We automate small ball valves in water and process lines, and need a double-acting pneumatic quarter-turn actuator for them.
The valves are hardest to turn when closed and easiest at half turn.

1. Volume: 6,000 a year. Factory cost: 75 US dollars or less.
2. Torque on 5.6 bar: 60 N m to open a closed valve, 30 N m at mid-turn, and 45 N m at the open end, in both directions.
3. Filtered air, 8.4 bar at most. A valve that sticks at that pressure must not damage the actuator.
4. Air use: no more than 0.17 litre swept per stroke; our compressors are near their limit.
5. A quarter turn in 1 second or less. On loss of air the valve may stay where it is.
6. The closed end must adjust from the outside, by at least 3° short and 2° past.
7. Valve side: ISO 5211 F04, four M5 screws on a 42 mm circle. The stem is a 14 mm square up to 16 mm long, and may arrive at 0° or 45°.
8. Our solenoid valve bolts to the front. It has two G1/8 ports 24 mm apart, the left one 2 mm below the centre line and the right one 2 mm above. Its M5 screws lie in two rows 32 mm apart: upper row at the middle and 12 mm left, lower row at the middle and 12 mm right. Air on the left port opens the valve, anticlockwise from above.
9. Switch boxes mount on top to VDI/VDE 3845: M5 holes 80 by 30 mm, shaft end 20 mm above the face, with a 4 mm slot and an M6 thread.
10. Largest size 220 mm long, 85 mm deep and 105 mm high, shaft end included. Largest mass 1.6 kg.
11. Surroundings from −20 to +80 °C.
12. The air ports must reach the fitter clean.

## Design

**Torque only where the valve wants it**

The air limit decides the mechanism. A drive with constant torque, whether rack and pinion or vane, must give 60 N m through the whole quarter turn. That is 60 × π/2 = 94 J, and at 0.56 MPa it takes 168 cm³ before friction. At 90% efficiency it is 187 cm³, over the 170 allowed, whatever the bore. The valve needs only 30 N m at mid-turn, so I want a torque curve shaped like a U. A scotch yoke gives that: a piston pin runs straight past the shaft at a distance h, in a slot that turns with the shaft. Two opposed pistons give a torque of 2Fh/cos² of the slot's angle, and their forces on the shaft form a couple, so its bearings carry little.

The demand is lopsided, so I cant the slot, from 50° before the cross direction when closed to 40° after it when open. With a 54 mm bore, each piston gives 0.56 × π/4 × 54² = 1,280 N. At h = 15 mm the ideal torque is 93, 38 and 66 N m. With seals and a friction of 0.15, I estimate 69, 32 and 46 N m while opening. A symmetrical ±45° yoke would have 77 N m at each end, or about 57 after the same share of losses, which is too little to open the valve. A 50 mm bore falls to about 59 N m, also short.

I can't shrink h much. The slot's round end comes to 10.45 mm from the axis and the yoke's bore takes 8 mm, which leaves 2.4 mm of metal. At h = 13 mm it would be 0.4 mm.

The stroke is 15 × (tan 51° + tan 41°) = 31.6 mm, with 1° over at each end to cover the play down to the valve stem. Two pistons sweep 145 cm³, or 151 cm³ with the stops backed right out.

**Pins, yoke and shaft**

The worst case is a stuck valve at 8.4 bar, with the closed stop set 3° past, so that the slot stands at 53°. Each piston then pushes with 1,920 N, and the slot presses on its roller with 1,920 / cos 53° = 3.2 kN. If the arm held its 5 mm pin on one side only, the bending moment would be 3,200 × 7.85 mm = 25.1 N m, and the stress about 2,050 MPa. So the arm is a fork that straddles the yoke. The moment falls to 1,600 × (7.85 − 3.25) = 7.4 N m and the stress to about 600 MPa, which suits a hardened dowel pin. An 8 mm roller on a 13 mm thick flank sees about 1,490 MPa of contact pressure at 3.2 kN, so roller and yoke are both hardened and ground: 100Cr6 for the roller and 42CrMo4 for the yoke.

The yoke spans nearly the whole bore, so it can't be one piece with a shaft that enters through a 28 mm hole. It goes in along the bore, and the shaft comes up through it. Two spring pins, 6 and 3.5 mm, one inside the other, fix them without backlash. The shaft's hole grips them over 13.6 mm, between its countersinks, so their double shear of 35.1 kN gives 35.1 / 2 × 13.6 mm = 240 N m, against an ideal 160 N m on the stuck valve. The shaft is 420 stainless, hardened, because its 16 mm journal is cut through by that cross hole. I estimate a local peak of 510 MPa there at 60 N m.

**Where the side load goes**

The canted slot also pushes each arm sideways, by up to 1,920 × tan 53° = 2,550 N, toward the shaft as the stroke begins and toward the wall as it ends. Toward the shaft, a round plastic roller would carry it on a line. I use two flat acetal shoes round the shaft, one above and one below the yoke, and mill flat tracks on the arms. With the lever of the arm, I estimate 3,500 N from an arm on the pair of shoes, and up to 18 MPa. Toward the wall, two acetal pads on each arm take about 1,230 N each. Over 12 × 7 mm that is 15 MPa. A split acetal ring centres each piston head.

**Body, caps and air**

At 6,000 a year an extrusion in 6063 suits the body. One die gives the bore with 0.4 mm of stock, a 3.5 mm air passage along the wall, and four hollows that save weight. A cast body would need draft in the bore and couldn't core that passage over 135 mm. The depth follows from the ports: at 75 mm there is 10.5 mm beside the bore, and a 9.2 mm deep port hole leaves 1.3 mm.

The right port opens into the chamber between the pistons and drives them apart, to close. The left one opens into the passage, which feeds both end chambers through a channel in each cap. One stroke in 1 s is 145 cm³/s through 9.6 mm², only 15 m/s. The solenoid valve bolts on directly, so the actuator needs no hoses or cables of its own.

The passage arrives on the left of one end and on the right of the other. To meet the cost aim I give the cap a channel and a seal lobe on both sides, so one die and one seal serve both ends. Caps and pistons, 12,000 of each, are die-cast in A380. The pistons are also alike, as are the shoes.

Closed is set by a screw in each cap. It goes in from inside, so air can't blow it out: its 7.85 mm plunger can't pass the M6 thread. An O-ring seals the plunger. Screw and lock nut lie in a well in the cap's fin, which reaches past them on both sides and takes the knocks. Open is fixed, where each arm's shoulder meets the other piston's head.

**A shaft that air pushes down**

The lower seal is larger than the upper, so air pushes the shaft down with 0.84 × π/4 × (28² − 16²) = 350 N. A circlip, a steel washer and an acetal thrust washer carry that on the top face. If the circlip is lost, the pinned yoke still holds the shaft in. The lower bush is split acetal, sprung into a groove on the shaft. The upper one is pressed in, and is bronze: at −20 °C an acetal bush of 18 mm would shrink 0.06 mm more than its seat, which is the whole press fit.

**Assembly and service**

The upper bush goes in first. Shoe, yoke and shoe slide in as a stack, then the shaft comes up from below, and the spring pins are driven in along the bore. The upper O-ring, washers and circlip follow from above. With the shaft 8° past closed, the slots' open mouths face the rollers, and both pistons go in together. Dowels, caps and stop nuts come next, and a peel-off sticker covers each port. The piston seals are reached by taking off the caps. The upper shaft seal comes out from the top. The lower one needs a full strip, which I accept.

**Check against the brief**

- Opening torque 60 N m: estimated 65 to 69, to be tested. Mid-turn 30 N m: estimated 32 while opening, to be tested. For closing, neither mid-turn nor the closed end is worked out yet.
- Open end, 45 N m: estimated 46 while opening. As it starts to close I expect 45 at a friction of 0.08, 42 at 0.10 and 35 at 0.15. At my design friction this is missed; only good grease reaches it. This is the weakest point, and the first to measure. A wider bore alone can't mend it, as the air limit allows only 35 × 170 / 151 = 39 N m. Steel rings that roll between the arms, on hardened strips, must replace the sliding shoes, and the arms and the cups they enter must grow by 3 mm, or the rings run off them at 3° past closed. That leaves the head's friction, under 3,500 − 1,920 × tan 41° = 1,830 N of side load at 8.4 bar, and gives about 35 × (1 + 0.15 × 5,330 / 1,920) / (1 + 0.15 × 1,830 / 1,920) = 43 N m, or 49 at a friction of 0.10: good grease is still needed, one that holds the friction to about 0.13 and isn't chosen yet, the torque has to be tested, and the strips add cost.
- Stuck valve at 8.4 bar: the pins hold. With losses the shaft's local peak is about 1,000 MPa, and the valve joint sees about 120 N m, where ISO 5211 rates F04 at 63. Rolling support and good grease can bring the torque near the ideal 160 N m, and the peak to 510 × 160 / 60 = 1,360 MPa: both to be tested. The shaft's hardness isn't set yet: its yield must lie above that peak, or the journal must grow. At the friction of 0.2 behind that rating, grip alone would need 160 N m / (4 × 21 mm × 0.2) = 9.5 kN in each M5 screw, more than a torque wrench can promise even in class 10.9. So the valve may slip until its screws bear, at worst two of them with 160 N m / (2 × 21 mm) = 3.8 kN each: they must be of class 8.8, and the fitting sheet in the box, not written yet, has to say so. That class shears at about 0.6 × 800 MPa × 14.2 mm² = 6.8 kN, and the threads in the 6063 body have to be tested under that push.
- Air: met, 0.151 litre at most, of 0.17 allowed.
- Quarter turn in 1 s: to be tested with the solenoid valve.
- Closed end: met, from 4° short to 3° past, where 3° and 2° are asked. The sunk nut needs a thin-walled socket.
- Valve, solenoid and switch box faces: met, with M5 on 42 mm and an eight-point 14 mm socket 16 mm deep; ports 24 mm apart, staggered by 2 mm each way, and screw rows 32 mm apart; holes 80 by 30 mm and the shaft end 20 mm up.
- Size: met, about 196 × 75 × 91 mm, or 202 mm long with the longer arms, within 220 × 85 × 105 mm.
- Mass: met on paper. I planned for 1.3 kg, and the pieces add up to about 1.44 kg, of 1.6 allowed. The steel rings, strips and longer arms aren't in that sum yet.
- −20 to +80 °C: to be tested.
- Clean ports: met, by the 19 mm stickers over 10.4 mm port mouths.
- Cost: not costed, so the 75 dollars isn't shown. The shared cap, piston and shoe, the extrusion and the castings serve it.

**Open points**

The model below still has the sliding shoes and the shorter arms and cups. Three points hold up its release:

- Rolling support of the arms: until the closing torque is reached. The rings' wall, the strips' fastening, the grease and a rest that holds the yoke square until the shaft is in, as the shoes' legs do now, have to be worked out first.
- Valve joint: until the body's threads have withstood a slip at 160 N m and the fitting sheet is written.
- Sums still due: the closing torques, the shaft's hardness, and the mass and cost with rings and strips.

design.py (build123d, millimetres) builds the pieces and their assembly, and ends with product, the parts list, where each made piece names the folder of its shop programs. Its other words: bodies: what moves as one, the first standing still; joins: how the copies of a body hold; joints: a tree, each at 0 in the pose drawn; flexible: thin and springy; stops: copies that meet at the end of a range; loops: pins that close a linkage; order: each copy with the way it comes from, and how far; show: about six seconds of the product at work; along: threaded on before the wire is fixed; yearly: how many are made in a year; spec: the ratings, loads, sizes and flows of such a product; turn: leaves its place by turning; drives: what moves each axis. Part 1 of 2:

FILE: design.py
"""Double-acting quarter-turn pneumatic actuator with a scotch yoke: 60 N m on 5.6 bar, valve flange F04.

Two opposed pistons share one bore. Air on port 2 drives them together and turns the shaft anticlockwise (open);
air on port 4 drives them apart, on to the stop screws (closed). X runs along the bore, Z up the shaft, the ports face -Y.
"""

import math

from build123d import *


# Outline of body and caps
BODY_L = 135
DEPTH = 75  # from the port face to the back
HEIGHT = 71  # over the top pad
SHOULDER_Z = 68.5
PAD_W = 40
LOWER_R = 10
UPPER_R = 2.5
AXIS_Z = 35.5  # the bore's axis above the valve face

# Inside of the extrusion
BORE_D = 54
BORE_STOCK = 0.4  # a side, as extruded
BORE_LEAD = 1  # 30 degree lead-in for the piston seals
SKIN = 2  # outer wall at the hollows
LAND_R = 30.8  # solid metal under the cap seal
WEB = 1.8  # metal between a hollow and a thread
HOLLOW_R = 1.2
PASSAGE_D = 3.5  # lengthwise air passage to both end chambers
PASSAGE_Y, PASSAGE_Z = -29.5, 26.5

# Tapped holes: major diameter, pitch, tap drill, mouth
M5 = (5, 0.8, 4.2, 6.2)
M6 = (6, 1, 5, 6.6)
G18 = (9.728, 0.907, 8.8, 10.4)  # G1/8, ISO 228
DRILL_POINT = 140
TAP_LEAD, TAP_ROOM = 2, 1.5  # pitches: the tap's tip runs on past the full thread, and the drill past that tip
FACE_THREAD = 8  # full thread of the M5 holes in all three standard faces

# Solenoid face, VDI/VDE 3845 (NAMUR)
NAMUR_Z = 36
NAMUR_X, NAMUR_ROWS = 12, 32
PORT_STAGGER = 2
NAMUR_HOLES = [(-NAMUR_X, NAMUR_Z + NAMUR_ROWS / 2), (0, NAMUR_Z + NAMUR_ROWS / 2), (0, NAMUR_Z - NAMUR_ROWS / 2), (NAMUR_X, NAMUR_Z - NAMUR_ROWS / 2)]
PORT_2 = (-NAMUR_X, NAMUR_Z - PORT_STAGGER)
PORT_4 = (NAMUR_X, NAMUR_Z + PORT_STAGGER)
PORT_THREAD = 6  # full thread, ISO 16030
ORIFICE_D = 3.5  # from port 4 into the centre chamber
UNDERCUT_D, UNDERCUT_W, UNDERCUT_DROP = 8.5, 1.8, 2.8  # behind the thread of port 2, down into the passage
STICKER_D, STICKER_T = 19, 0.1  # centred on each port
TAB_D, TAB_AT, TAB_BLEND, TAB_ANGLE = 5, 10, 2, 18  # the sticker's pull tab

# Valve face, ISO 5211 F04
FLANGE_PCD = 42
SQUARE, SOCKET_DEPTH = 14, 16  # eight-point socket for the valve's stem
SOCKET_PILOT, SOCKET_PILOT_DEPTH = 15, 17.5

# Accessory face, VDI/VDE 3845 size 1: holes 80 x 30, shaft 20 high
BRACKET_X, BRACKET_Y = 80, 30
SHAFT_TOP = HEIGHT + 20
HEAD_D, HEAD_FLATS, HEAD_H = 14.5, 10, 13
HEAD_CHAMFER, FLAT_CHAMFER = 0.8, 0.5
SLOT = 4  # wide and deep
FLUTE_AT = 7.5  # the slot runs on down both ends of the head
HEAD_THREAD = 12  # M6

# Shaft and its seats, heights above the valve face
UPPER_D, LOWER_D = 16, 25  # upper journal, and the barrel round the socket
SHAFT_END = 0.5
NECK_Z, NECK_R = 20, 2
LOWER_SEAT_D, SEAT_LEAD = 28, 1  # one plain bore, with a 30 degree lead-in, for the lower O-ring and bush
FOOT_D, FOOT_TOP = LOWER_SEAT_D - 0.4, 9.4  # the shaft's foot carries both in grooves
LOWER_GROOVE_D, LOWER_GROOVE_Z, LOWER_GROOVE_W, LOWER_CORD = 25.6, 1.7, 2, 1.5
LOWER_BUSH_Z, LOWER_BUSH_W, LOWER_PLAY = 4.6, 4.2, 0.15  # its groove, and its play in the bore
UPPER_SEAT_D = 18
UPPER_GLAND_D, UPPER_GLAND_W, UPPER_CORD, GLAND_LEAD = 19.4, 2.7, 2, 0.6  # open to the top
UPPER_BUSH_L, BUSH_COLLAR_T, BUSH_EDGE = 4.8, 1, 0.2
UPPER_PRESS, UPPER_PLAY = 0.06, 0.1  # the bore closes by 0.05 as it is pressed in
THRUST_D, THRUST_T, THRUST_PLAY = 22, 0.8, 0.3
SPIGOT_D, SPIGOT_L = UPPER_GLAND_D - THRUST_PLAY, 1  # the thrust washer's spigot closes the gland; the bush's collar is as wide
UPPER_BUSH_TOP = HEIGHT - SPIGOT_L - UPPER_GLAND_W
GLAND_FLOOR = UPPER_BUSH_TOP - BUSH_COLLAR_T
SHIM_T = 0.5  # or the next of DIN 988, to leave the shaft 0.1 to 0.5 of end play
CLIP_Z = HEIGHT + THRUST_T + SHIM_T
CLIP_GROOVE_D, CLIP_GROOVE_W, CLIP_T = 15.2, 1.1, 1  # DIN 471 16 x 1
JOURNAL_LEAD, JOURNAL_LEAD_ANGLE, JOURNAL_LEAD_R = 0.6, 20, 1  # lead-in for the upper O-ring, below that groove

# Scotch yoke, whose slots' angle counts anticlockwise from the cross direction
OFFSET = 15  # from the shaft's axis to the path of a piston pin
CLOSED, OPEN = -50, 40
OVERTRAVEL = 1  # at each end; the play from piston to valve stem is 0.8
SHORT_OF_OPEN = 8
POSE = OPEN - SHORT_OF_OPEN
YOKE_T, YOKE_R = 13, BORE_D / 2 - 0.6  # the forks' tips lie on a sphere
YOKE_W, YOKE_FLAT, YOKE_TIP_W = 32, 12, 15
YOKE_BORE, YOKE_LEAD = UPPER_D + 0.03, 0.5
COLLAR_D, COLLAR_H = 19, 1.5  # on both faces: they tie the forks together, and pilot the shoes
YOKE_SLOT = 8.1
YOKE_ROOT = OFFSET - 0.5  # centre of the slot's round end, which the roller clears when side load presses its arm on to the shoes
CROSS_D, CROSS_MOUTH, CROSS_L = 6, 6.8, 30  # two spring pins ISO 8752, one inside the other, through yoke and shaft
CROSS_WALL, INNER_WALL = 1.2, 0.75
SHAFT_MOUTH = 8.4  # takes the edge off the shaft's reamed cross hole all round, also on the flanks where the pins bear
PIN_D, PIN_L, PIN_PRESS = 5, 28, 0.02
SLEEVE_D, SLEEVE_L, SLEEVE_PLAY = 8, 15.2, 0.04

# Shaft shoes, z from the bore's axis
SHOE_L, SHOE_W, SHOE_WALL = 28, 21.6, 2.6
SHOE_PLAY, SHOE_DRAFT = 0.2, 0.5
SHOE_IN, SHOE_OUT = YOKE_T / 2 + SHOE_PLAY, AXIS_Z - NECK_Z - SHOE_PLAY
SHOE_PARTING = 11.5
SHOE_RAMP_L, SHOE_RAMP = 3, 0.8  # leads an arm on to its face
SHOE_RECESS_D = COLLAR_D + 0.6
SHOE_LEAD = 1.3  # clears the neck's radius


def pin_travel(angle):
    """How far a piston pin stands from the shaft's axis toward its own cap, at this angle of the slot."""
    return -OFFSET * math.tan(math.radians(angle))


# Piston, x from the inner face of its head
HEAD_GAP = 24.4  # from the shaft's axis to that face on the open stop
PIN_X = pin_travel(OPEN + OVERTRAVEL) - HEAD_GAP
SHOULDER_X = -2 * HEAD_GAP  # meets the other piston's head: the open stop
FINGER_X, FINGER_R = -57.4, 21.4  # the finger enters the other piston's cup, and reaches the shoes' middle to 3 degrees past closed
TRACK_Y, TRACK_LEAD = SHOE_W / 2 + 0.1, 0.4
TRACK_END, TRACK_R = -10, 5  # where the track's cutter leaves, and its radius
PISTON_D, PISTON_T, CROWN_T = BORE_D - 0.6, 12, 3
CUP_R = 22.3
RIB_T, RIB_R = 3.5, 0.8
GUSSET_X, GUSSET_Y = -7, 4
PRONG_IN, PRONG_OUT, ARM_R = 7, 15.2, 26.4  # at the head
DRAFT_OUT, DRAFT_IN, DRAFT_CUP = 0.7, 1.3, 3.5
ROOT_CORE = (-9, 15, 2.8, 11)  # hollows each prong's root from the crown: y, length, width and depth
CAST_STOCK = 0.5
GUIDE_X, GUIDE_W, GUIDE_GROOVE_D = 1.5, 3.2, 51
SEAL_X, SEAL_W, SEAL_GROOVE_D = 6.2, 3.3, 49.8
PISTON_SEAL_BORE, PISTON_CORD = 49.5, 2.5
GUIDE_PLAY, RING_SPLIT = 0.2, 2
PAD_X, PAD_R, PAD_ANGLE = -41, 24.4, 27  # middle of a pad's seat, which lies square to the bore's radius
PAD_L, PAD_H = 12, 7
PEG_D, PEG_L, PEG_PRESS = 3, 2.5, 0.1

# End cap, x from its sealing face
CAP_T, CAP_WALL = 10, 3
CAP_EDGE_R = 1.8
CAP_DRAFT, CORE_DRAFT, CORE_R = 1.5, 3.6, 0.6
RECESS_D = BORE_D + 0.6
CHANNEL_L, CHANNEL_W, CHANNEL_DEPTH = 5, 2.8, 3.5  # from the passage into the recess
FIN_Z = 38  # its ridge above the valve face
FIN_RISE = FIN_Z - AXIS_Z
FIN_TIP = 32  # the apex of its outline, which the stop screw's well cuts off
FIN_RIM_R = 28.5  # the fin's outline seen from above
FIN_SWELL = 2.75  # its half height grows with the root of the distance from the tip
FIN_RIDGES = [1.3, 2.1, 2.6, 2.7, 2.3, 1.6, 1.1, 1]  # radius of its ridge in each section: blunt at the tip, sharp at the plate
FIN_ROOT_R = 1.5
FIN_CORE_Y, FIN_CORE_TOP = 15.5, 20
FIN_CORE_ROOT, FIN_CORE_END = (7.5, 7), (4.2, 3.8)  # half width and half height
CAP_SEAL_R, CAP_SEAL_LOBE, CAP_SEAL_BLEND = 29.5, 4, 4  # the seal's centre line
CAP_CORD, CAP_GROOVE_W, CAP_GROOVE_DEPTH = 1.8, 2.4, 1.4
CAP_SCREWS = [(side * y, z) for y, z in ((24, 61), (21, 8)) for side in (-1, 1)]
CAP_SCREW_L, CAP_SCREW_SEAT = 16, 4.5
CAP_HOLE_D, CAP_COUNTERBORE_D = 5.5, 9.7
CAP_THREAD = 12
CAP_POCKETS = [(33.6, 39.5, 5, 2.4, 6), (31.6, 50.5, 0, 6, 7), (33.1, 61.5, 5, 3.4, 7), (31.8, 13.5, 7, 5.6, 7), (8, 3, 3, 2, 6), (15, 66.8, 0, 2.8, 7)]  # y, z, length, width and depth
DOWELS = [(-14, 3.6), (9, 67.8)]  # across the bore from each other
DOWEL_D, DOWEL_L, DOWEL_IN, DOWEL_PRESS, DOWEL_PLAY = 3, 10, 6, 0.02, 0.05
DOWEL_HOLE, CAP_DOWEL_HOLE = 7, 5

# Closed stop, sunk in the fin: a plunger that seals in a plain bore, and a thread behind it
STOP_BOSS_D, STOP_BOSS_X = 12, 2.5
MOAT_R, MOAT_X = 9, 12  # hollows the fin round that boss
STOP_BORE_D, STOP_BORE_X, STOP_LEAD = 8, 10.8, 0.8
STOP_WELL_D, STOP_WELL_X = 15, 18.9
STOP_SEAT_D, STOP_SEAT_X = 12, 18.5  # spot face for the lock nut
WELL_DRAFT, WELL_RIM_R = 2.3, 0.5
PLUNGER_D, PLUNGER_L = STOP_BORE_D - 0.15, 8.8
STOP_GROOVE_D, STOP_GROOVE_AT, STOP_GROOVE_W = 5.6, 5.5, 2
STOP_SEAL_BORE, STOP_CORD = 5.5, 1.5
RELIEF_D, RELIEF_L = 4.6, 2
STOP_SCREW_L = 26.5  # fills its nut from 4 degrees short of closed; at 3 past it, the plunger meets the end of its bore
KEY, KEY_DEPTH, KEY_PILOT_DEPTH = 3.05, 3, 4  # socket for a 3 mm key

BOTTOM = (Align.CENTER, Align.CENTER, Align.MIN)
TOP = (Align.CENTER, Align.CENTER, Align.MAX)


def slope(angle):
    return math.tan(math.radians(angle))


def turned(points, axis=Axis.Z):
    """A solid of revolution from (radius, place along the axis); a third number rounds that corner."""
    flat = [p[:2] if axis == Axis.Z else p[1::-1] for p in points]
    with BuildPart() as solid:
        with BuildSketch(Plane.XZ if axis == Axis.Z else Plane.XY) as profile:
            Polygon(*flat, align=None)
            for corner, point in zip(flat, points):
                if len(point) > 2:
                    fillet(profile.vertices().sort_by_distance(corner)[0], point[2])
        revolve(axis=axis)
    return solid.part


def cored(length, width, depth, draft):
    """What a core of the die leaves free above z = 0: a drafted slot, or a round hole, this wide at its rounded floor."""
    mouth = width + 2 * depth * slope(draft)
    with BuildPart() as pocket:
        with BuildSketch():
            if length:
                SlotCenterToCenter(length, mouth)
            else:
                Circle(mouth / 2)
        extrude(amount=depth, taper=draft)
        fillet(pocket.edges().group_by(Axis.Z)[-1], CORE_R)
    return pocket.part


def tap_and_drill(thread, full):
    """How deep the tap's tip and the drill's full diameter go, for so much full thread."""
    tap = round(full + TAP_LEAD * thread[1], 1)
    return tap, round(tap + TAP_ROOM * thread[1], 1)


def tapped_hole(thread, full, flat=False):
    """What a blind tapped hole takes away below z = 0: countersink, thread, tap drill and its point."""
    major, _, core, mouth = thread
    tap, drill = tap_and_drill(thread, full)
    point = 0 if flat else core / 2 / slope(DRILL_POINT / 2)
    return turned([(0, 0), (mouth / 2, 0), (major / 2, (major - mouth) / 2), (major / 2, -tap), (core / 2, -tap), (core / 2, -drill), (0, -drill - point)])


def reamed_hole(d, depth):
    """A blind dowel hole below z = 0, with its lead-in and the pilot drill's end."""
    pilot = DOWEL_D / 2 - 0.1
    return turned([(0, 0), (d / 2 + 0.3, 0), (d / 2, -0.3), (d / 2, -depth), (pilot, -depth), (pilot, -depth - 0.6), (0, -depth - 0.6 - pilot / slope(DRILL_POINT / 2))])


def outline():
    """The outline that body and caps share, as (y, z)."""
    foot = PAD_W / 2 + HEIGHT - SHOULDER_Z
    half = [(DEPTH / 2, 0), (DEPTH / 2, SHOULDER_Z), (foot, SHOULDER_Z), (PAD_W / 2, HEIGHT)]
    with BuildSketch() as shape:
        Polygon(*half, *[(-y, z) for y, z in reversed(half)], align=None)
        fillet(shape.vertices().group_by(Axis.Y)[0], LOWER_R)
        fillet(shape.vertices().filter_by_position(Axis.Y, SHOULDER_Z, HEIGHT), UPPER_R)
    return shape.sketch


def body_section(bore):
    """The extruded section: bore, air passage and four hollows that even out the walls."""
    boss = M5[0] / 2 + WEB
    with BuildSketch() as hollows:
        with Locations((0, SKIN)):
            Rectangle(DEPTH - 2 * SKIN, SHOULDER_Z - 2 * SKIN, align=(Align.CENTER, Align.MIN))
        fillet(hollows.vertices().group_by(Axis.Y)[0], LOWER_R - SKIN)
        with Locations((0, AXIS_Z)):
            Circle(LAND_R, mode=Mode.SUBTRACT)
        for (y, z), edge in ((CAP_SCREWS[1], HEIGHT), (CAP_SCREWS[3], 0)):  # metal round the cap screws
            with Locations((0, edge)):
                RectangleRounded(2 * (y + boss), 2 * (abs(z - edge) + boss), boss, mode=Mode.SUBTRACT)
        with Locations((-DEPTH / 2, NAMUR_Z)):  # behind the solenoid face
            Rectangle(DEPTH, NAMUR_ROWS + 2 * boss, mode=Mode.SUBTRACT)
        with Locations((DEPTH / 2, PASSAGE_Z)):  # under the cap seal's idle lobe
            Rectangle(DEPTH, 2 * (CAP_SEAL_LOBE + LAND_R - CAP_SEAL_R), mode=Mode.SUBTRACT)
        offset(amount=-HOLLOW_R)
        offset(amount=HOLLOW_R)
    with BuildSketch() as section:
        add(outline())
        add(hollows.sketch, mode=Mode.SUBTRACT)
        with Locations((0, AXIS_Z)):
            Circle(bore / 2, mode=Mode.SUBTRACT)
        with Locations((PASSAGE_Y, PASSAGE_Z)):
            Circle(PASSAGE_D / 2, mode=Mode.SUBTRACT)
    return section.sketch


def make_body():
    """Aluminium extrusion, bored, with the three standard faces. The origin is on the valve face."""
    port_face = Plane.XZ.offset(DEPTH / 2)
    with BuildPart() as body:
        with BuildSketch(Plane.YZ):
            add(body_section(BORE_D))
        extrude(amount=BODY_L / 2, both=True)

        # Both ends: lead-in, cap screws and dowels
        for turn in (0, 180):
            with Locations(Rot(0, 0, turn) * Plane.YZ.offset(BODY_L / 2).location):
                with Locations((0, AXIS_Z)):
                    Cone(BORE_D / 2, BORE_D / 2 + BORE_LEAD * slope(30), BORE_LEAD, align=TOP, mode=Mode.SUBTRACT)
                with Locations(*CAP_SCREWS):
                    add(tapped_hole(M5, CAP_THREAD), mode=Mode.SUBTRACT)
                with Locations(*DOWELS):
                    add(reamed_hole(DOWEL_D - DOWEL_PRESS, DOWEL_HOLE), mode=Mode.SUBTRACT)

        # Cross bore: both seats in line, and the upper seal's gland from above
        lower, upper, gland = LOWER_SEAT_D / 2, UPPER_SEAT_D / 2, UPPER_GLAND_D / 2
        add(turned([(0, 0), (lower + SEAT_LEAD * slope(30), 0), (lower, SEAT_LEAD), (lower, AXIS_Z), (upper, AXIS_Z), (upper, GLAND_FLOOR), (gland, GLAND_FLOOR),
                    (gland, HEIGHT - GLAND_LEAD), (gland + GLAND_LEAD * slope(30), HEIGHT), (0, HEIGHT)]), mode=Mode.SUBTRACT)

        # Valve face, ISO 5211 F04
        with Locations(Plane.XY.reverse()):
            with PolarLocations(FLANGE_PCD / 2, 4, 45):
                add(tapped_hole(M5, FACE_THREAD), mode=Mode.SUBTRACT)

        # Accessory face, VDI/VDE 3845
        with Locations(Plane.XY.offset(HEIGHT)):
            with GridLocations(BRACKET_X, BRACKET_Y, 2, 2):
                add(tapped_hole(M5, FACE_THREAD), mode=Mode.SUBTRACT)

        # Solenoid face, NAMUR
        with Locations(port_face):
            with Locations(*NAMUR_HOLES):
                add(tapped_hole(M5, FACE_THREAD), mode=Mode.SUBTRACT)
            with Locations(PORT_2, PORT_4):
                add(tapped_hole(G18, PORT_THREAD, flat=True), mode=Mode.SUBTRACT)
            with Locations(PORT_4):
                Hole(ORIFICE_D / 2, DEPTH / 2)
        with BuildSketch(port_face.offset(-tap_and_drill(G18, PORT_THREAD)[1])):
            with Locations((PORT_2[0], PORT_2[1] - UNDERCUT_DROP / 2)):
                SlotCenterToCenter(UNDERCUT_DROP, UNDERCUT_D, rotation=90)
        extrude(amount=UNDERCUT_W, mode=Mode.SUBTRACT)
    return body.part


def fin_section(back, ridge):
    """The fin's lens-shaped section so far behind its tip: two flat arcs that meet in a rounded ridge."""
    wide, high = math.sqrt(back * (2 * FIN_RIM_R - back)), FIN_SWELL * math.sqrt(back)
    reach = wide - ridge
    drop = (reach**2 - (high - ridge) ** 2) / (2 * (high - ridge))
    y, z, _ = Vector(reach, 0) + Vector(reach, drop).normalized() * ridge
    with BuildSketch() as lens:
        with BuildLine():
            ThreePointArc((y, z), (0, high), (-y, z))
            ThreePointArc((-y, z), (-wide, 0), (-y, -z))
            ThreePointArc((-y, -z), (0, -high), (y, -z))
            ThreePointArc((y, -z), (wide, 0), (y, z))
        make_face()
    return lens.sketch


def fin_core(side):
    """The hollow in one half of the fin."""
    with BuildPart() as core:
        for x, y, radii in ((CAP_T - CAP_WALL, FIN_CORE_Y, FIN_CORE_ROOT), (FIN_CORE_TOP, FIN_CORE_Y - 1, FIN_CORE_END)):
            with BuildSketch(Plane.YZ.offset(x)):
                with Locations((side * y, FIN_RISE)):
                    Ellipse(*radii)
        loft()
        fillet(core.faces().sort_by(Axis.X)[-1].edges(), 1.5)
    return core.part


def cap_seal_line(grow=0):
    """The area inside the cap seal's centre line, or so much wider. It has a lobe on each side, so that one cap serves both ends."""
    lobe = Vector(-PASSAGE_Y, PASSAGE_Z - AXIS_Z)
    far, near = CAP_SEAL_R + CAP_SEAL_BLEND, CAP_SEAL_LOBE + CAP_SEAL_BLEND
    spread = math.degrees(math.acos((far**2 + lobe.length**2 - near**2) / (2 * far * lobe.length)))
    low, high = (lobe.normalized().rotate(Axis.Z, way * spread) * far for way in (-1, 1))  # centres of the blends
    on_ring = [centre.normalized() * (CAP_SEAL_R + grow) for centre in (low, high)]
    on_lobe = [lobe + (centre - lobe).normalized() * (CAP_SEAL_LOBE + grow) for centre in (low, high)]
    with BuildSketch() as area:
        with BuildLine():
            RadiusArc(on_ring[0], on_lobe[0], CAP_SEAL_BLEND - grow)
            ThreePointArc(on_lobe[0], lobe + lobe.normalized() * (CAP_SEAL_LOBE + grow), on_lobe[1])
            RadiusArc(on_lobe[1], on_ring[1], CAP_SEAL_BLEND - grow)
            mirror(about=Plane.YZ)
            for end, way in zip(on_ring, (-1, 1)):
                ThreePointArc(end, (0, way * (CAP_SEAL_R + grow)), (-end.X, end.Y))
        make_face()
    return area.sketch


def on_cap(points):
    """Places on the body's end as (y, z), seen from the cap's origin on the bore's axis."""
    return [(y, z - AXIS_Z) for y, z in points]


def cap_casting():
    """The cap as it leaves the die, with stock on its sealing face."""
    parting = Plane.YZ.offset(-CAST_STOCK)
    with BuildPart() as cap:
        with BuildSketch(parting):
            with Locations((0, -AXIS_Z)):
                add(outline())
        extrude(amount=CAP_T + CAST_STOCK, taper=CAP_DRAFT)
        fillet(cap.edges().group_by(Axis.X)[-1], CAP_EDGE_R)

        # Fin
        first, last = math.sqrt(0.6), math.sqrt(FIN_TIP - CAP_T + 1)
        for step, ridge in enumerate(FIN_RIDGES):
            back = (first + (last - first) * step / (len(FIN_RIDGES) - 1)) ** 2
            with BuildSketch(Plane.YZ.offset(FIN_TIP - back)):
                with Locations((0, FIN_RISE)):
                    add(fin_section(back, ridge))
        loft()
        face = cap.faces().filter_by(Plane.YZ).sort_by(Axis.X)[1]
        fillet(face.inner_wires()[0].edges(), FIN_ROOT_R)

        # Well for the stop screw's nut, and counterbores
        with Locations(Plane.YZ.offset(FIN_TIP).location * Pos(0, FIN_RISE) * Rot(0, 180, 0)):
            add(cored(0, STOP_WELL_D, FIN_TIP - STOP_WELL_X, WELL_DRAFT), mode=Mode.SUBTRACT)
        fillet([e for e in cap.edges(Select.NEW) if e.geom_type == GeomType.BSPLINE and e.center().X > STOP_WELL_X + 2 and e.bounding_box().size.Y > 0.1], WELL_RIM_R)
        with Locations(*[Plane((CAP_T, y, z), z_dir=(-1, 0, 0)) for y, z in on_cap(CAP_SCREWS)]):
            add(cored(0, CAP_COUNTERBORE_D, CAP_T - CAP_SCREW_SEAT, CORE_DRAFT), mode=Mode.SUBTRACT)

        # Recess for the piston's crown, round the stop screw's boss and the core of its bore
        floor = CAP_T - CAP_WALL
        boss, recess, core = STOP_BOSS_D / 2, RECESS_D / 2, STOP_BORE_D / 2 - 0.3
        add(turned([(MOAT_R + FIN_RISE, -CAST_STOCK), (recess, -CAST_STOCK), (recess - (floor + CAST_STOCK) * slope(CORE_DRAFT), floor, 1.5), (MOAT_R + FIN_RISE, floor)], Axis.X), mode=Mode.SUBTRACT)
        with Locations((0, 0, FIN_RISE)):
            add(turned([(0, -CAST_STOCK), (2 * MOAT_R, -CAST_STOCK), (2 * MOAT_R, floor),
                        (MOAT_R + (MOAT_X - floor) * slope(CORE_DRAFT + 1), floor, 1), (MOAT_R, MOAT_X, 0.8), (boss + (MOAT_X - STOP_BOSS_X) * slope(CORE_DRAFT + 1), MOAT_X, 0.8),
                        (boss, STOP_BOSS_X, 0.6), (core, STOP_BOSS_X), (core - 0.5, STOP_BORE_X - 0.3, 0.6), (M6[2] / 2 - 0.25, STOP_BORE_X - 0.3),
                        (M6[2] / 2 - 0.7, STOP_WELL_X - 1.4, 0.6), (0, STOP_WELL_X - 1.4)], Axis.X), mode=Mode.SUBTRACT)

        # Cores in the fin and round the seal's land
        for side in (-1, 1):
            add(fin_core(side), mode=Mode.SUBTRACT)
            for y, z, length, width, depth in CAP_POCKETS:
                with Locations(parting.location * Pos(side * y, z - AXIS_Z) * Rot(0, 0, 90 if y > CAP_SEAL_R else 0)):
                    add(cored(length, width, depth + CAST_STOCK, CORE_DRAFT), mode=Mode.SUBTRACT)

            # Air channel from the lobe into the recess
            mouth = Vector(side * PASSAGE_Y, PASSAGE_Z - AXIS_Z)
            with Locations(parting.location * Rot(0, 0, math.degrees(math.atan2(mouth.Y, mouth.X))) * Pos(mouth.length - CHANNEL_L / 2, 0)):
                add(cored(CHANNEL_L, CHANNEL_W, CHANNEL_DEPTH + CAST_STOCK, CORE_DRAFT + 1), mode=Mode.SUBTRACT)
    return cap.part


def make_cap():
    """Die-cast end cap, faced, grooved, drilled and tapped."""
    with BuildPart() as cap:
        add(cap_casting())
        split(bisect_by=Plane.YZ)
        with BuildSketch(Plane.YZ):  # seal groove
            add(cap_seal_line(CAP_GROOVE_W / 2))
            add(cap_seal_line(-CAP_GROOVE_W / 2), mode=Mode.SUBTRACT)
        extrude(amount=CAP_GROOVE_DEPTH, mode=Mode.SUBTRACT)
        with Locations(Plane.YZ.offset(CAP_T)):
            with Locations(*on_cap(CAP_SCREWS)):
                Hole(CAP_HOLE_D / 2)
        with Locations(*[Plane((0, y, z), z_dir=(-1, 0, 0)) for y, z in on_cap(DOWELS)]):
            add(reamed_hole(DOWEL_D + DOWEL_PLAY, CAP_DOWEL_HOLE), mode=Mode.SUBTRACT)
        bore = STOP_BORE_D / 2
        with Locations((0, 0, FIN_RISE)):
            add(turned([(0, STOP_BOSS_X), (bore + STOP_LEAD * slope(30), STOP_BOSS_X), (bore, STOP_BOSS_X + STOP_LEAD), (bore, STOP_BORE_X), (M6[0] / 2, STOP_BORE_X), (M6[0] / 2, STOP_SEAT_X),
                        (STOP_SEAT_D / 2, STOP_SEAT_X), (STOP_SEAT_D / 2, STOP_WELL_X), (0, STOP_WELL_X)], Axis.X), mode=Mode.SUBTRACT)
    return cap.part


def make_cap_seal():
    """Moulded nitrile cord that takes in the bore and the passage's mouth."""
    line = cap_seal_line().face().outer_wire()
    with BuildPart() as seal:
        with BuildSketch(Plane(line @ 0, x_dir=(0, 0, 1), z_dir=line % 0)):
            Circle(CAP_CORD / 2)
        sweep(path=line)
    return seal.part


def piston_casting():
    """The piston as it leaves the die: a cupped head and a forked arm, with stock on the rim and the tracks."""
    floor = PISTON_T - CROWN_T
    rim = PISTON_D / 2 + CAST_STOCK
    track = CAST_STOCK - TRACK_Y
    with BuildPart(mode=Mode.PRIVATE) as arm:
        with BuildSketch():  # seen from above
            Polygon((FINGER_X, track - 0.2), (FINGER_X, -rim), (floor, -rim), (floor, GUSSET_Y + 1), (0, GUSSET_Y),
                    (GUSSET_X, track - 0.2 + (GUSSET_X - FINGER_X) * slope(DRAFT_OUT)), align=None)
        extrude(amount=rim, both=True)
        with BuildSketch(Plane.XZ):  # the two prongs
            for side in (-1, 1):
                Polygon(*[(x, side * z) for x, z in ((FINGER_X, PRONG_IN - FINGER_X * slope(DRAFT_IN)), (0, PRONG_IN), (floor, PRONG_IN - floor * slope(DRAFT_CUP)),
                                                     (floor, PRONG_OUT + floor * slope(DRAFT_CUP)), (0, PRONG_OUT), (FINGER_X, PRONG_OUT + FINGER_X * slope(DRAFT_OUT)))][::side], align=None)
        extrude(amount=rim, both=True, mode=Mode.INTERSECT)
        add(turned([(0, FINGER_X), (FINGER_R - 0.5, FINGER_X), (FINGER_R, SHOULDER_X), (ARM_R + SHOULDER_X * slope(DRAFT_OUT), SHOULDER_X),
                    (ARM_R, 0), (CUP_R + 1, floor), (0, floor)], Axis.X), mode=Mode.INTERSECT)
    with BuildPart() as piston:
        add(turned([(0, floor), (CUP_R - floor * slope(DRAFT_CUP), floor), (CUP_R, 0), (rim + PISTON_T * slope(1.5) / 2, 0), (rim - PISTON_T * slope(1.5) / 2, PISTON_T),
                    (0, PISTON_T)], Axis.X))
        add(arm.part)
        with BuildSketch():  # the rib behind the stop screw's spot
            Polygon((1, -RIB_T / 2), (floor, -RIB_T / 2 - floor * slope(DRAFT_CUP)), (floor, RIB_T / 2 + floor * slope(DRAFT_CUP)), (1, RIB_T / 2), align=None)
        extrude(amount=CUP_R + 1, both=True)
        fillet(piston.edges().filter_by(lambda e: abs(e.bounding_box().min.X - floor) < 0.01 and e.bounding_box().size.X < 0.01), RIB_R)
        y, *core = ROOT_CORE
        with Locations(*[Plane((PISTON_T, y, side * (PRONG_IN + PRONG_OUT) / 2), x_dir=(0, 1, 0), z_dir=(-1, 0, 0)) for side in (-1, 1)]):
            add(cored(*core, CORE_DRAFT), mode=Mode.SUBTRACT)
    return piston.part


def piston_rim():
    """The turned rim as (radius, x): lands, guide ring groove and O-ring groove."""
    r = PISTON_D / 2
    return [(r, 0), (r, GUIDE_X), (GUIDE_GROOVE_D / 2, GUIDE_X), (GUIDE_GROOVE_D / 2, GUIDE_X + GUIDE_W), (r, GUIDE_X + GUIDE_W),
            (r, SEAL_X), (SEAL_GROOVE_D / 2, SEAL_X), (SEAL_GROOVE_D / 2, SEAL_X + SEAL_W), (r, SEAL_X + SEAL_W), (r, PISTON_T - 1), (r - slope(30), PISTON_T)]


def pad_places():
    """The middle of each pad's seat on a piston; -Y points at the bore's wall."""
    return [Rot(side * PAD_ANGLE, 0, 0) * Pos(PAD_X, -PAD_R, 0) for side in (-1, 1)]


def make_piston():
    """Die-cast piston, turned, milled and reamed."""
    with BuildPart() as piston:
        add(piston_casting())
        add(turned([*piston_rim(), (BORE_D, PISTON_T), (BORE_D, 0)], Axis.X), mode=Mode.SUBTRACT)
        with BuildSketch():  # tracks for the shaft shoes, with a lead-in
            with Locations((TRACK_END, TRACK_R - TRACK_Y)):
                SlotCenterPoint((FINGER_X / 2, 0), (0, 0), 2 * TRACK_R)
            with Locations((FINGER_X, -TRACK_Y)):
                RegularPolygon(TRACK_LEAD, 4)
        extrude(amount=BORE_D / 2, both=True, mode=Mode.SUBTRACT)
        with Locations(*pad_places()):  # pad seats
            Box(PAD_L + 0.2, PAD_H, 3 * PAD_H, align=(Align.CENTER, Align.MAX, Align.CENTER), mode=Mode.SUBTRACT)
            Cylinder(PEG_D / 2, PEG_L + 0.5, rotation=(90, 0, 0), align=TOP, mode=Mode.SUBTRACT)
        with Locations((PIN_X, -OFFSET, 0)):
            Hole((PIN_D - PIN_PRESS) / 2)
            with Locations((0, 0, PRONG_OUT + PIN_X * slope(DRAFT_OUT) - 0.4)):
                Cone((PIN_D - PIN_PRESS) / 2, (PIN_D - PIN_PRESS) / 2 + 1, 1, align=BOTTOM, mode=Mode.SUBTRACT)
    return piston.part


def make_pad():
    """Acetal pad that the bore presses square on to its seat. Its peg, toward +Y, only keeps it on the piston."""
    with BuildPart() as pad:
        with BuildSketch(Plane.XZ):
            RectangleRounded(PAD_L, PAD_H, 0.6)
        extrude(amount=BORE_D / 2 - PAD_R + 1, taper=1)
        with Locations((0, PAD_R, 0)):
            Cylinder(BORE_D / 2 - GUIDE_PLAY / 2, 2 * PAD_L, rotation=(0, 90, 0), mode=Mode.INTERSECT)
        with BuildSketch(Plane.XZ):
            Circle((PEG_D + PEG_PRESS) / 2)
        extrude(amount=-PEG_L)
        chamfer(pad.edges().group_by(Axis.Y)[-1], 0.3)
    return pad.part


def split_ring(inner, outer, groove):
    """A bearing band on z = 0, for a groove of this width."""
    with BuildPart() as ring:
        with BuildSketch():
            Circle(outer / 2)
            Circle(inner / 2, mode=Mode.SUBTRACT)
            Rectangle(RING_SPLIT, outer, align=(Align.CENTER, Align.MIN), mode=Mode.SUBTRACT)
        extrude(amount=groove - 0.2)
    return ring.part


def make_guide_ring():
    """Split acetal ring, sprung into the piston's groove."""
    return split_ring(GUIDE_GROOVE_D, BORE_D - GUIDE_PLAY, GUIDE_W)


def shaft_profile():
    """The turned shaft without its grooves as (radius, z), from the valve end up."""
    collar = SHAFT_TOP - HEAD_H
    foot, lower, upper = FOOT_D / 2, LOWER_D / 2, UPPER_D / 2
    return [(foot - 0.3, SHAFT_END), (foot, SHAFT_END + 0.3), (foot, FOOT_TOP), (lower, FOOT_TOP + (foot - lower) / slope(30)), (lower, NECK_Z - 0.5), (lower - 0.5, NECK_Z),
            (upper, NECK_Z, NECK_R), (upper, collar - 1), (HEAD_D / 2, collar), (HEAD_D / 2, SHAFT_TOP - HEAD_CHAMFER), (HEAD_D / 2 - HEAD_CHAMFER, SHAFT_TOP)]


def journal_lead():
    """Where the upper O-ring's lead-in leaves the circlip's groove and where it meets the journal, as (radius, z)."""
    return (UPPER_D / 2 - JOURNAL_LEAD * slope(JOURNAL_LEAD_ANGLE), CLIP_Z), (UPPER_D / 2, CLIP_Z - JOURNAL_LEAD)


def cross_hole(half, countersink):
    """The spring pins' hole along X, countersunk at both mouths, which lie so far from the shaft's axis."""
    r, mouth = CROSS_D / 2, countersink / 2
    return turned([(0, -half), (mouth, -half), (r, mouth - r - half), (r, half - mouth + r), (mouth, half), (0, half)], Axis.X)


def socket_star():
    """Two squares at 45 degrees: the valve's stem fits either way, ISO 5211."""
    with BuildSketch() as star:
        Rectangle(SQUARE + 0.1, SQUARE + 0.1)
        Rectangle(SQUARE + 0.1, SQUARE + 0.1, rotation=45)
    return star.sketch


def make_shaft():
    """Stainless shaft; heights count from the valve face, and the flats of the head lie along X."""
    with BuildPart() as shaft:
        add(turned([(0, SHAFT_END), *shaft_profile(), (0, SHAFT_TOP)]))

        # Grooves for the lower O-ring, the lower bush and the circlip
        for floor, z, wide in ((LOWER_GROOVE_D, LOWER_GROOVE_Z, LOWER_GROOVE_W), (LOWER_D, LOWER_BUSH_Z, LOWER_BUSH_W), (CLIP_GROOVE_D, CLIP_Z, CLIP_GROOVE_W)):
            with Locations((0, 0, z)):
                add(washer(floor, 2 * FOOT_D, wide), mode=Mode.SUBTRACT)

        # The idle flank of the circlip's groove leads the upper O-ring on to the journal; the loaded flank is square
        start, crest = journal_lead()
        add(turned([start, (*crest, JOURNAL_LEAD_R), (UPPER_D / 2, UPPER_BUSH_TOP), (UPPER_D, UPPER_BUSH_TOP), (UPPER_D, CLIP_Z)]), mode=Mode.SUBTRACT)

        # Cross hole, which clocks the yoke: both ways round are right
        with Locations(Pos(0, 0, AXIS_Z) * Rot(0, 0, OPEN)):
            add(cross_hole(UPPER_D / 2, SHAFT_MOUTH), mode=Mode.SUBTRACT)

        # Head, VDI/VDE 3845: flats, slot, flutes and M6
        with BuildSketch(Plane.XY.offset(SHAFT_TOP)):
            Circle(HEAD_D)
            Rectangle(2 * HEAD_D, HEAD_FLATS, mode=Mode.SUBTRACT)
            with GridLocations(2 * FLUTE_AT, 0, 2, 1):
                Circle(SLOT / 2)
        extrude(amount=-HEAD_H, mode=Mode.SUBTRACT)
        with BuildSketch(Plane.YZ):
            with Locations((-HEAD_FLATS / 2, SHAFT_TOP), (HEAD_FLATS / 2, SHAFT_TOP)):
                RegularPolygon(FLAT_CHAMFER, 4)
        extrude(amount=HEAD_D, both=True, mode=Mode.SUBTRACT)
        with Locations((0, 0, SHAFT_TOP)):
            Box(2 * HEAD_D, SLOT, SLOT, align=TOP, mode=Mode.SUBTRACT)
            add(tapped_hole(M6, HEAD_THREAD), mode=Mode.SUBTRACT)

        # Socket
        with BuildSketch(Plane.XY.offset(SHAFT_END)):
            add(socket_star())
        extrude(amount=SOCKET_DEPTH, mode=Mode.SUBTRACT)
        pilot, floor = SOCKET_PILOT / 2, SHAFT_END + SOCKET_PILOT_DEPTH
        add(turned([(0, SHAFT_END), (pilot + 1, SHAFT_END), (pilot, SHAFT_END + 1), (pilot, floor), (0, floor + pilot / slope(DRILL_POINT / 2))]), mode=Mode.SUBTRACT)
    return shaft.part


def yoke_outline():
    """A wide, flat-sided hub that tapers to the tips of two forks along Y."""
    corners = [(YOKE_TIP_W / 2, -YOKE_R), (YOKE_W / 2, -YOKE_FLAT / 2), (YOKE_W / 2, YOKE_FLAT / 2), (YOKE_TIP_W / 2, YOKE_R)]
    with BuildSketch() as shape:
        Polygon(*corners, *[(-x, -y) for x, y in corners], align=None)
        fillet(shape.vertices().filter_by_position(Axis.Y, -YOKE_FLAT, YOKE_FLAT), 2)
    return shape.sketch


def yoke_slots(width):
    with BuildSketch() as slots:
        for side in (-1, 1):
            SlotCenterPoint((0, side * YOKE_R), (0, side * YOKE_ROOT), width)
    return slots.sketch


def yoke_casting():
    """The yoke as it is cast, with stock in its slots and its bore."""
    with BuildPart() as yoke:
        with BuildSketch():
            add(yoke_outline())
            add(yoke_slots(YOKE_SLOT - 2 * CAST_STOCK), mode=Mode.SUBTRACT)
        extrude(amount=YOKE_T / 2, both=True)
        Sphere(YOKE_R, mode=Mode.INTERSECT)
        Cylinder(COLLAR_D / 2, YOKE_T + 2 * COLLAR_H)
        Hole(UPPER_D / 2 - CAST_STOCK)
    return yoke.part


def make_yoke():
    """Hardened double fork with two open slots. It is pinned to the shaft, and so keeps air from blowing that out."""
    with BuildPart() as yoke:
        add(yoke_casting())
        with BuildSketch():
            add(yoke_slots(YOKE_SLOT))
            Circle(YOKE_BORE / 2)
        extrude(amount=YOKE_T, both=True, mode=Mode.SUBTRACT)
        with Locations((0, 0, -YOKE_T / 2 - COLLAR_H)):
            Cone(YOKE_BORE / 2 + YOKE_LEAD, YOKE_BORE / 2 - YOKE_LEAD, 2 * YOKE_LEAD, align=BOTTOM, mode=Mode.SUBTRACT)
        add(cross_hole(YOKE_W / 2, CROSS_MOUTH), mode=Mode.SUBTRACT)
    return yoke.part


def sleeve(inner, outer, length, edge=0.3, lead=0.3):
    """A ring on z = 0 with broken edges; lead is the chamfer at the lower end of its bore."""
    a, b = inner / 2, outer / 2
    return turned([(a + lead, 0), (b - edge, 0), (b, edge), (b, length - edge), (b - edge, length), (a + edge, length), (a, length - edge), (a, lead)])


def make_pin_roller():
    """Hardened roller that turns on a piston pin and runs in the yoke's slot."""
    return sleeve(PIN_D + SLEEVE_PLAY, SLEEVE_D, SLEEVE_L)


def make_shoe():
    """Acetal shoe round the shaft, whose two flat faces take the arms' side load. Four legs stand it square in the bore until the shaft is in."""
    end, face, bore = SHOE_L / 2, SHOE_W / 2, (UPPER_D + SHOE_PLAY) / 2
    rail = [(end, face - SHOE_WALL), (end, face - SHOE_RAMP), (end - SHOE_RAMP_L, face)]
    with BuildSketch(Plane.XY.offset(SHOE_PARTING)) as section:
        Circle(face)
        Rectangle(SHOE_L, SHOE_W - SHOE_WALL, mode=Mode.INTERSECT)
        for turn in (0, 180):
            Polygon(*rail, *[(-x, y) for x, y in reversed(rail)], align=None, rotation=turn)
        fillet(section.vertices().filter_by_position(Axis.X, -face, face), CORE_R)
    with BuildPart() as shoe:
        extrude(section.sketch, amount=BORE_D / 2 - SHOE_PARTING, dir=(0, 0, 1), taper=SHOE_DRAFT)
        extrude(section.sketch, amount=SHOE_PARTING - SHOE_IN, dir=(0, 0, -1), taper=SHOE_DRAFT)
        with BuildSketch(Plane.XZ):  # between the legs
            leg = end - SHOE_WALL
            Polygon((leg, SHOE_OUT), (leg + BORE_D * slope(SHOE_DRAFT), SHOE_OUT + BORE_D), (-leg - BORE_D * slope(SHOE_DRAFT), SHOE_OUT + BORE_D), (-leg, SHOE_OUT), align=None)
        extrude(amount=SHOE_W, both=True, mode=Mode.SUBTRACT)
        Cylinder(BORE_D / 2 - SHOE_PLAY, 2 * SHOE_L, rotation=(0, 90, 0), mode=Mode.INTERSECT)
        recess, floor, mouth = SHOE_RECESS_D / 2, SHOE_IN + COLLAR_H, SHOE_OUT - SHOE_LEAD
        add(turned([(0, SHOE_IN), (recess + 0.1, SHOE_IN), (recess, floor), (bore + 0.4, floor), (bore + (SHOE_PARTING - floor) * slope(SHOE_DRAFT), floor + 0.4), (bore, SHOE_PARTING),
                    (bore + (mouth - SHOE_PARTING) * slope(SHOE_DRAFT), mouth), (bore + SHOE_LEAD, SHOE_OUT), (0, SHOE_OUT)]), mode=Mode.SUBTRACT)
    return shoe.part


def make_upper_bush():
    """Bronze bearing of the upper journal, pressed in from above to its collar, which is on z = 0; a drift from below drives it out."""
    with BuildPart() as bush:
        add(sleeve(UPPER_D + UPPER_PLAY, UPPER_SEAT_D + UPPER_PRESS, UPPER_BUSH_L, BUSH_EDGE, BUSH_EDGE))
        add(sleeve(UPPER_D + UPPER_PLAY, SPIGOT_D, BUSH_COLLAR_T, BUSH_EDGE, BUSH_EDGE))
    return bush.part


def make_lower_bush():
    """Split acetal bearing, sprung into its groove on the shaft's foot."""
    return split_ring(LOWER_D, LOWER_SEAT_D - LOWER_PLAY, LOWER_BUSH_W)


def washer(inner, outer, thick):
    with BuildPart() as ring:
        with BuildSketch():
            Circle(outer / 2)
            Circle(inner / 2, mode=Mode.SUBTRACT)
        extrude(amount=thick)
    return ring.part


def make_thrust_washer():
    """Acetal washer that carries the air's thrust on the shaft; its spigot, below z = 0, closes the upper seal's gland."""
    bore = (UPPER_D + THRUST_PLAY) / 2
    return turned([(bore, -SPIGOT_L), (SPIGOT_D / 2 - 0.3, -SPIGOT_L), (SPIGOT_D / 2, 0.3 - SPIGOT_L), (SPIGOT_D / 2, 0), (THRUST_D / 2, 0), (THRUST_D / 2, THRUST_T), (bore, THRUST_T)])


def make_stop_screw():
    """Sets the closed end. It goes in from inside the cap, so air can't blow it out; its face, on z = 0, meets the piston."""
    r, groove, relief, thread = PLUNGER_D / 2, STOP_GROOVE_D / 2, RELIEF_D / 2, M6[0] / 2
    groove_end, start, floor = STOP_GROOVE_AT + STOP_GROOVE_W, PLUNGER_L + RELIEF_L, STOP_SCREW_L - KEY_PILOT_DEPTH
    pilot = round(KEY) / 2
    with BuildPart() as screw:
        add(turned([(0, 0), (r - 0.3, 0), (r, 0.3), (r, STOP_GROOVE_AT), (groove, STOP_GROOVE_AT), (groove, groove_end), (r, groove_end), (r, PLUNGER_L - 0.3), (r - 0.3, PLUNGER_L),
                    (relief, PLUNGER_L), (relief, start), (thread, start), (thread, STOP_SCREW_L - 0.6), (thread - 0.6, STOP_SCREW_L),
                    (pilot, STOP_SCREW_L), (pilot, floor), (0, floor - pilot / slope(DRILL_POINT / 2))]))
        add(hex_socket(KEY, KEY_DEPTH, STOP_SCREW_L), mode=Mode.SUBTRACT)
    return screw.part


def make_sticker():
    """Clear self-adhesive disc that keeps a port clean, and is peeled off by its tab before use."""
    with BuildPart() as sticker:
        with BuildSketch() as film:
            Circle(STICKER_D / 2)
            with Locations((TAB_AT, 0)):
                Circle(TAB_D / 2)
            fillet([v for v in film.vertices() if abs(v.Y) > 1], TAB_BLEND)
        extrude(amount=STICKER_T)
    return sticker.part


# Standard parts


def o_ring(bore, cord):
    with BuildPart() as ring:
        Torus((bore + cord) / 2, cord / 2)
    return ring.part


def hex_socket(flats, depth, top):
    with BuildPart() as socket:
        with BuildSketch(Plane.XY.offset(top)):
            RegularPolygon(flats / 2, 6, major_radius=False)
        extrude(amount=-depth)
    return socket.part


def make_cap_screw():
    """ISO 4762 M5."""
    with BuildPart() as screw:
        add(turned([(0, -CAP_SCREW_L), (1.9, -CAP_SCREW_L), (2.5, 0.6 - CAP_SCREW_L), (2.5, 0), (4.25, 0), (4.25, 4.6), (3.85, 5), (0, 5)]))
        add(hex_socket(4, 2.75, 5), mode=Mode.SUBTRACT)
    return screw.part


def make_stop_nut():
    """ISO 4032 M6."""
    with BuildPart() as nut:
        add(hex_socket(10, 5.2, 5.2))
        add(turned([(3, 0), (5, 0), (6, 0.6), (6, 4.6), (5, 5.2), (3, 5.2)]), mode=Mode.INTERSECT)
    return nut.part


def dowel(d, length, edge):
    return turned([(0, 0), (d / 2 - edge, 0), (d / 2, edge), (d / 2, length - edge), (d / 2 - edge, length), (0, length)])

def spring_pin(d, wall, taper):
    """ISO 8752 as fitted, from z = 0 down; its slot faces -Y."""
    with BuildPart() as pin:
        with Locations((0, 0, -CROSS_L / 2)):
            Cylinder(d / 2, CROSS_L)
            chamfer(pin.edges().filter_by(GeomType.CIRCLE), taper, wall / 2)
            Cylinder(d / 2 - wall, CROSS_L, mode=Mode.SUBTRACT)
        with Locations((0, -d / 2, -CROSS_L / 2)):
            Box(0.12 * d, d, CROSS_L, mode=Mode.SUBTRACT)
    return pin.part


def make_circlip():
    """DIN 471 16 x 1, sprung into its groove."""
    inner, lug, back, hole, wide, gap = CLIP_GROOVE_D / 2, 3.7, 2.2, 1.7, 3.4, 3.3
    across = (gap + wide) / 2
    with BuildPart() as ring:
        with BuildSketch() as flat:
            with Locations((0, 0.2 * back)):
                Circle(inner + 0.8 * back)
            with Locations((-across, -0.6 * inner), (across, -0.6 * inner)):
                Rectangle(wide, inner + lug, align=(Align.CENTER, Align.MAX))
            Circle(inner + lug, mode=Mode.INTERSECT)
            Circle(inner, mode=Mode.SUBTRACT)
            Rectangle(gap, inner + 2 * lug, align=(Align.CENTER, Align.MAX), mode=Mode.SUBTRACT)
            fillet(flat.vertices(), 0.15 * back)
            down = math.sqrt((inner + lug - hole) ** 2 - across**2)
            with Locations((-across, -down), (across, -down)):
                Circle(hole / 2, mode=Mode.SUBTRACT)
        extrude(amount=CLIP_T)
    return ring.part


# Places
PISTON_AT = pin_travel(POSE) - PIN_X
STOP_AT = pin_travel(CLOSED - OVERTRAVEL) - PIN_X + PISTON_T  # the stop screws' faces

if __name__ == "__main__":
    ends = [Rot(0, 0, turn) for turn in (0, 180)]
    caps = [end * Pos(BODY_L / 2, 0, AXIS_Z) for end in ends]
    pistons = [end * Pos(PISTON_AT, 0, AXIS_Z) * Rot(180, 0, 0) for end in ends]  # the right arm lies behind the shaft
    outward = Plane.YZ.location
    shaft_turn = Rot(0, 0, -SHORT_OF_OPEN)
    yoke_place = Pos(0, 0, AXIS_Z) * Rot(0, 0, POSE)
    cap, cap_seal, cap_screw, cap_dowel = make_cap(), make_cap_seal(), make_cap_screw(), dowel(DOWEL_D, DOWEL_L, 0.3)
    stop_screw, stop_nut, stop_seal = make_stop_screw(), make_stop_nut(), o_ring(STOP_SEAL_BORE, STOP_CORD)
    piston, pad, guide_ring, piston_seal = make_piston(), make_pad(), make_guide_ring(), o_ring(PISTON_SEAL_BORE, PISTON_CORD)
    pin, pin_roller, shoe, sticker = dowel(PIN_D, PIN_L, 0.4), make_pin_roller(), make_shoe(), make_sticker()
    assembly = Compound(children=[
        Location() * make_body(),  # Body-1
        *[place * cap for place in caps],  # End cap
        *[place * Pos(CAP_GROOVE_DEPTH / 2, 0, 0) * outward * cap_seal for place in caps],  # Cap seal
        *[place * Pos(CAP_SCREW_SEAT, y, z) * outward * cap_screw for place in caps for y, z in on_cap(CAP_SCREWS)],  # Cap screw
        *[place * Pos(-DOWEL_IN, y, z) * outward * cap_dowel for place in caps for y, z in on_cap(DOWELS)],  # Cap dowel
        *[end * Pos(STOP_AT, 0, FIN_Z) * outward * stop_screw for end in ends],  # Stop screw
        *[end * Pos(STOP_AT + STOP_GROOVE_AT + STOP_GROOVE_W / 2, 0, FIN_Z) * outward * stop_seal for end in ends],  # Stop O-ring
        *[place * Pos(STOP_SEAT_X, 0, FIN_RISE) * outward * stop_nut for place in caps],  # Stop nut
        *[place * piston for place in pistons],  # Piston
        *[place * Pos(SEAL_X + SEAL_W / 2, 0, 0) * outward * piston_seal for place in pistons],  # Piston O-ring
        *[place * Pos(GUIDE_X + 0.1, 0, 0) * outward * guide_ring for place in pistons],  # Guide ring
        *[place * seat * pad for place in pistons for seat in pad_places()],  # Piston pad
        *[place * Pos(PIN_X, -OFFSET, -PIN_L / 2) * pin for place in pistons],  # Piston pin
        *[place * Pos(PIN_X, -OFFSET, -SLEEVE_L / 2) * pin_roller for place in pistons],  # Pin roller
        shaft_turn * make_shaft(),  # Shaft-1
        yoke_place * make_yoke(),  # Yoke-1
        yoke_place * outward * Pos(0, 0, CROSS_L / 2) * Rot(0, 0, 90) * spring_pin(CROSS_D, CROSS_WALL, 1.3),  # Yoke pin-1
        yoke_place * outward * Pos(0, 0, CROSS_L / 2) * Rot(0, 0, -90) * spring_pin(CROSS_D - 2 * CROSS_WALL, INNER_WALL, 0.7),  # Inner yoke pin-1
        *[Pos(0, 0, AXIS_Z) * Rot(turn, 0, 0) * shoe for turn in (180, 0)],  # Shaft shoe
        Pos(0, 0, UPPER_BUSH_TOP) * Rot(180, 0, 0) * make_upper_bush(),  # Upper bush-1
        Pos(0, 0, LOWER_BUSH_Z + 0.1) * make_lower_bush(),  # Lower bush-1
        Pos(0, 0, UPPER_BUSH_TOP + UPPER_GLAND_W / 2) * o_ring(UPPER_D, UPPER_CORD),  # Upper O-ring-1
        Pos(0, 0, LOWER_GROOVE_Z + LOWER_GROOVE_W / 2) * o_ring(LOWER_D, LOWER_CORD),  # Lower O-ring-1
        Pos(0, 0, HEIGHT) * make_thrust_washer(),  # Thrust washer-1
        Pos(0, 0, HEIGHT + THRUST_T) * washer(UPPER_D + 0.06, THRUST_D, SHIM_T),  # Steel washer-1
        Pos(0, 0, CLIP_Z) * Rot(0, 0, 180) * make_circlip(),  # Circlip-1
        *[Pos(x, -DEPTH / 2, z) * Rot(90, 0, TAB_ANGLE) * sticker for x, z in (PORT_2, PORT_4)],  # Port sticker
    ])

SIDES = {"right": (1, 1), "left": (2, -1)}  # copy number, and the way along X in which that piston closes
PIN_AT = {side: [way * pin_travel(POSE), way * OFFSET, AXIS_Z] for side, (_, way) in SIDES.items()}
TURN = [CLOSED - OVERTRAVEL - POSE, OPEN + OVERTRAVEL - POSE]
STROKE = [pin_travel(POSE + end) - pin_travel(POSE) for end in reversed(TURN)]
SLOT_WAY = [-math.sin(math.radians(POSE)), math.cos(math.radians(POSE)), 0]
CROSS_WAY = [SLOT_WAY[1], -SLOT_WAY[0], 0]
UP, DOWN = [0, 0, 1], [0, 0, -1]


def piston_steps(n, way):
    pads = [{"put": [f"Piston pad-{2 * n - k}"], "from": [0, way, side * slope(PAD_ANGLE)], "travel": 15} for k, side in ((1, -1), (0, 1))]
    return [{"group": f"piston {n}", "steps": [
                {"put": [f"Piston-{n}"]},
                {"put": [f"Pin roller-{n}"], "from": [0, way, 0], "travel": 30},
                {"put": [f"Piston pin-{n}"], "from": DOWN, "travel": 32},
                *pads,
                {"put": [f"Guide ring-{n}"], "from": [way, 0, 0], "travel": 20},
                {"put": [f"Piston O-ring-{n}"], "from": [way, 0, 0], "travel": 20}]},
            {"put": [f"@piston {n}"], "from": [way, 0, 0], "travel": 100}]


def cap_steps(n, way):
    out, inward = [way, 0, 0], [-way, 0, 0]
    return [{"put": [f"Cap dowel-{2 * n - 1}", f"Cap dowel-{2 * n}"], "from": out, "travel": 15},
            {"group": f"stop {n}", "steps": [{"put": [f"Stop screw-{n}"]}, {"put": [f"Stop O-ring-{n}"], "from": out, "travel": 25}]},
            {"group": f"cap {n}", "steps": [{"put": [f"End cap-{n}"]}, {"put": [f"@stop {n}"], "from": inward, "travel": 30}, {"put": [f"Cap seal-{n}"], "from": inward, "travel": 10}]},
            {"put": [f"@cap {n}"], "from": out, "travel": 20},
            {"put": [f"Cap screw-{4 * n - k}" for k in range(4)], "from": out, "travel": 30},
            {"put": [f"Stop nut-{n}"], "from": out, "travel": 20}]


# Supply: compressed air, 5.6 bar nominal and 8.4 at most, from a 5/2 valve on the solenoid face. There are no electrics.
# Each piston gives 1280 N. Torque at 0, 50 and 90 degrees is 2 F h / cos2 of the slot's angle: 93, 38 and 66 N m.
# Seals and a friction of 0.15 leave 69, 32 and 46 as it opens (65 at 0.2 to break away); the rating is 60, 30 and 45.
# Side load on a valve that is stuck, at 8.4 bar: 3500 N on the shoes (18 MPa) and 1230 N on each pad (15 MPa), both at the open end.
product = {
    "name": "Double-acting quarter-turn pneumatic actuator",
    "yearly": 6000,
    "pieces": {
        "Body": {"folder": "body", "material": "aluminium 6063-T6", "finish": "satin anodised aluminium"},
        "End cap": {"folder": "end_cap", "material": "aluminium A380", "finish": "#929092 paint",
                    "threads": [{"male": False, "d": M6[0], "pitch": M6[1], "from": [STOP_BORE_X, 0, FIN_RISE], "to": [STOP_SEAT_X, 0, FIN_RISE]}]},
        "Cap seal": {"folder": "cap_seal", "material": "rubber NBR", "finish": "black rubber"},
        "Piston": {"folder": "piston", "material": "aluminium A380", "finish": "aluminium"},
        "Guide ring": {"folder": "guide_ring", "material": "acetal (POM)", "finish": "white plastic", "flexible": True},
        "Piston pad": {"folder": "piston_pad", "material": "acetal (POM)", "finish": "white plastic"},
        "Pin roller": {"folder": "pin_roller", "material": "bearing steel 100Cr6", "finish": "steel"},
        "Shaft": {"folder": "shaft", "material": "stainless steel 420", "finish": "stainless steel"},
        "Yoke": {"folder": "yoke", "material": "alloy steel 42CrMo4", "finish": "steel"},
        "Shaft shoe": {"folder": "shaft_shoe", "material": "acetal (POM)", "finish": "black plastic"},
        "Upper bush": {"folder": "upper_bush", "material": "phosphor bronze", "finish": "bronze"},
        "Lower bush": {"folder": "lower_bush", "material": "acetal (POM)", "finish": "white plastic", "flexible": True},
        "Thrust washer": {"folder": "thrust_washer", "material": "acetal (POM)", "finish": "black plastic"},
        "Stop screw": {"folder": "stop_screw", "material": "stainless steel 303", "finish": "stainless steel",
                       "threads": [{"male": True, "d": M6[0], "pitch": M6[1], "from": [0, 0, PLUNGER_L + RELIEF_L], "to": [0, 0, STOP_SCREW_L]}]},
        "Port sticker": {"folder": "port_sticker", "material": "PET", "finish": "clear"},
        "Cap screw": {"bought": f"ISO4762 M5x{CAP_SCREW_L}", "finish": "stainless steel"},
        "Cap dowel": {"bought": f"ISO2338 {DOWEL_D}x{DOWEL_L}"},
        "Stop nut": {"bought": "ISO4032 M6", "finish": "stainless steel"},
        "Stop O-ring": {"bought": "ORING 5.5x1.5", "material": "rubber NBR"},
        "Piston O-ring": {"bought": "ORING 49.5x2.5", "material": "rubber NBR"},
        "Upper O-ring": {"bought": "ORING 16x2", "material": "rubber NBR"},
        "Lower O-ring": {"bought": "ORING 25x1.5", "material": "rubber NBR"},
        "Piston pin": {"bought": "hardened dowel pin 5 m6 x 28, steel, ISO 8734", "material": "hardened steel, 60 HRC", "finish": "ground steel", "grams": 4.3},
        "Yoke pin": {"bought": "slotted spring pin ISO 8752 6 x 30, heavy duty, 26.04 kN", "material": "spring steel", "finish": "oiled spring steel", "grams": 3.9},
        "Inner yoke pin": {"bought": "slotted spring pin ISO 8752 3.5 x 30, heavy duty, 9.06 kN", "material": "spring steel", "finish": "oiled spring steel", "grams": 1.5},
        "Steel washer": {"bought": "shim ring 16 x 22 x 0.5, stainless steel, DIN 988", "material": "stainless steel", "finish": "stainless steel", "grams": 0.7},
        "Circlip": {"bought": "shaft circlip DIN 471 16 x 1, groove 15.2 x 1.1", "material": "stainless spring steel", "finish": "stainless steel", "grams": 0.76, "flexible": True},
    },
    "bodies": {
        "housing": ["Body-1"],
        "shaft": ["Shaft-1", "Yoke-1", "Yoke pin-1", "Inner yoke pin-1", "Lower bush-1", "Lower O-ring-1", "Steel washer-1", "Circlip-1"],
        **{f"{side} piston": [f"Piston-{n}", f"Piston O-ring-{n}", f"Guide ring-{n}", f"Piston pad-{2 * n - 1}", f"Piston pad-{2 * n}", f"Piston pin-{n}"] for side, (n, _) in SIDES.items()},
        **{f"{side} pin roller": [f"Pin roller-{n}"] for side, (n, _) in SIDES.items()},
    },
    "joins": [
        ["Upper bush-1", "Body-1", "press"],
        ["Yoke pin-1", "Shaft-1", "press"], ["Yoke pin-1", "Yoke-1", "press"], ["Inner yoke pin-1", "Yoke pin-1", "press"],
        *[[f"Piston pad-{k}", f"Piston-{(k + 1) // 2}", "press"] for k in (1, 2, 3, 4)],
        *[[f"Cap dowel-{k}", "Body-1", "press"] for k in (1, 2, 3, 4)],
        *[[f"Piston pin-{n}", f"Piston-{n}", "press"] for n in (1, 2)],
        *[[f"Port sticker-{n}", "Body-1", "glue"] for n in (1, 2)],  # self-adhesive, and peeled off before use
    ],
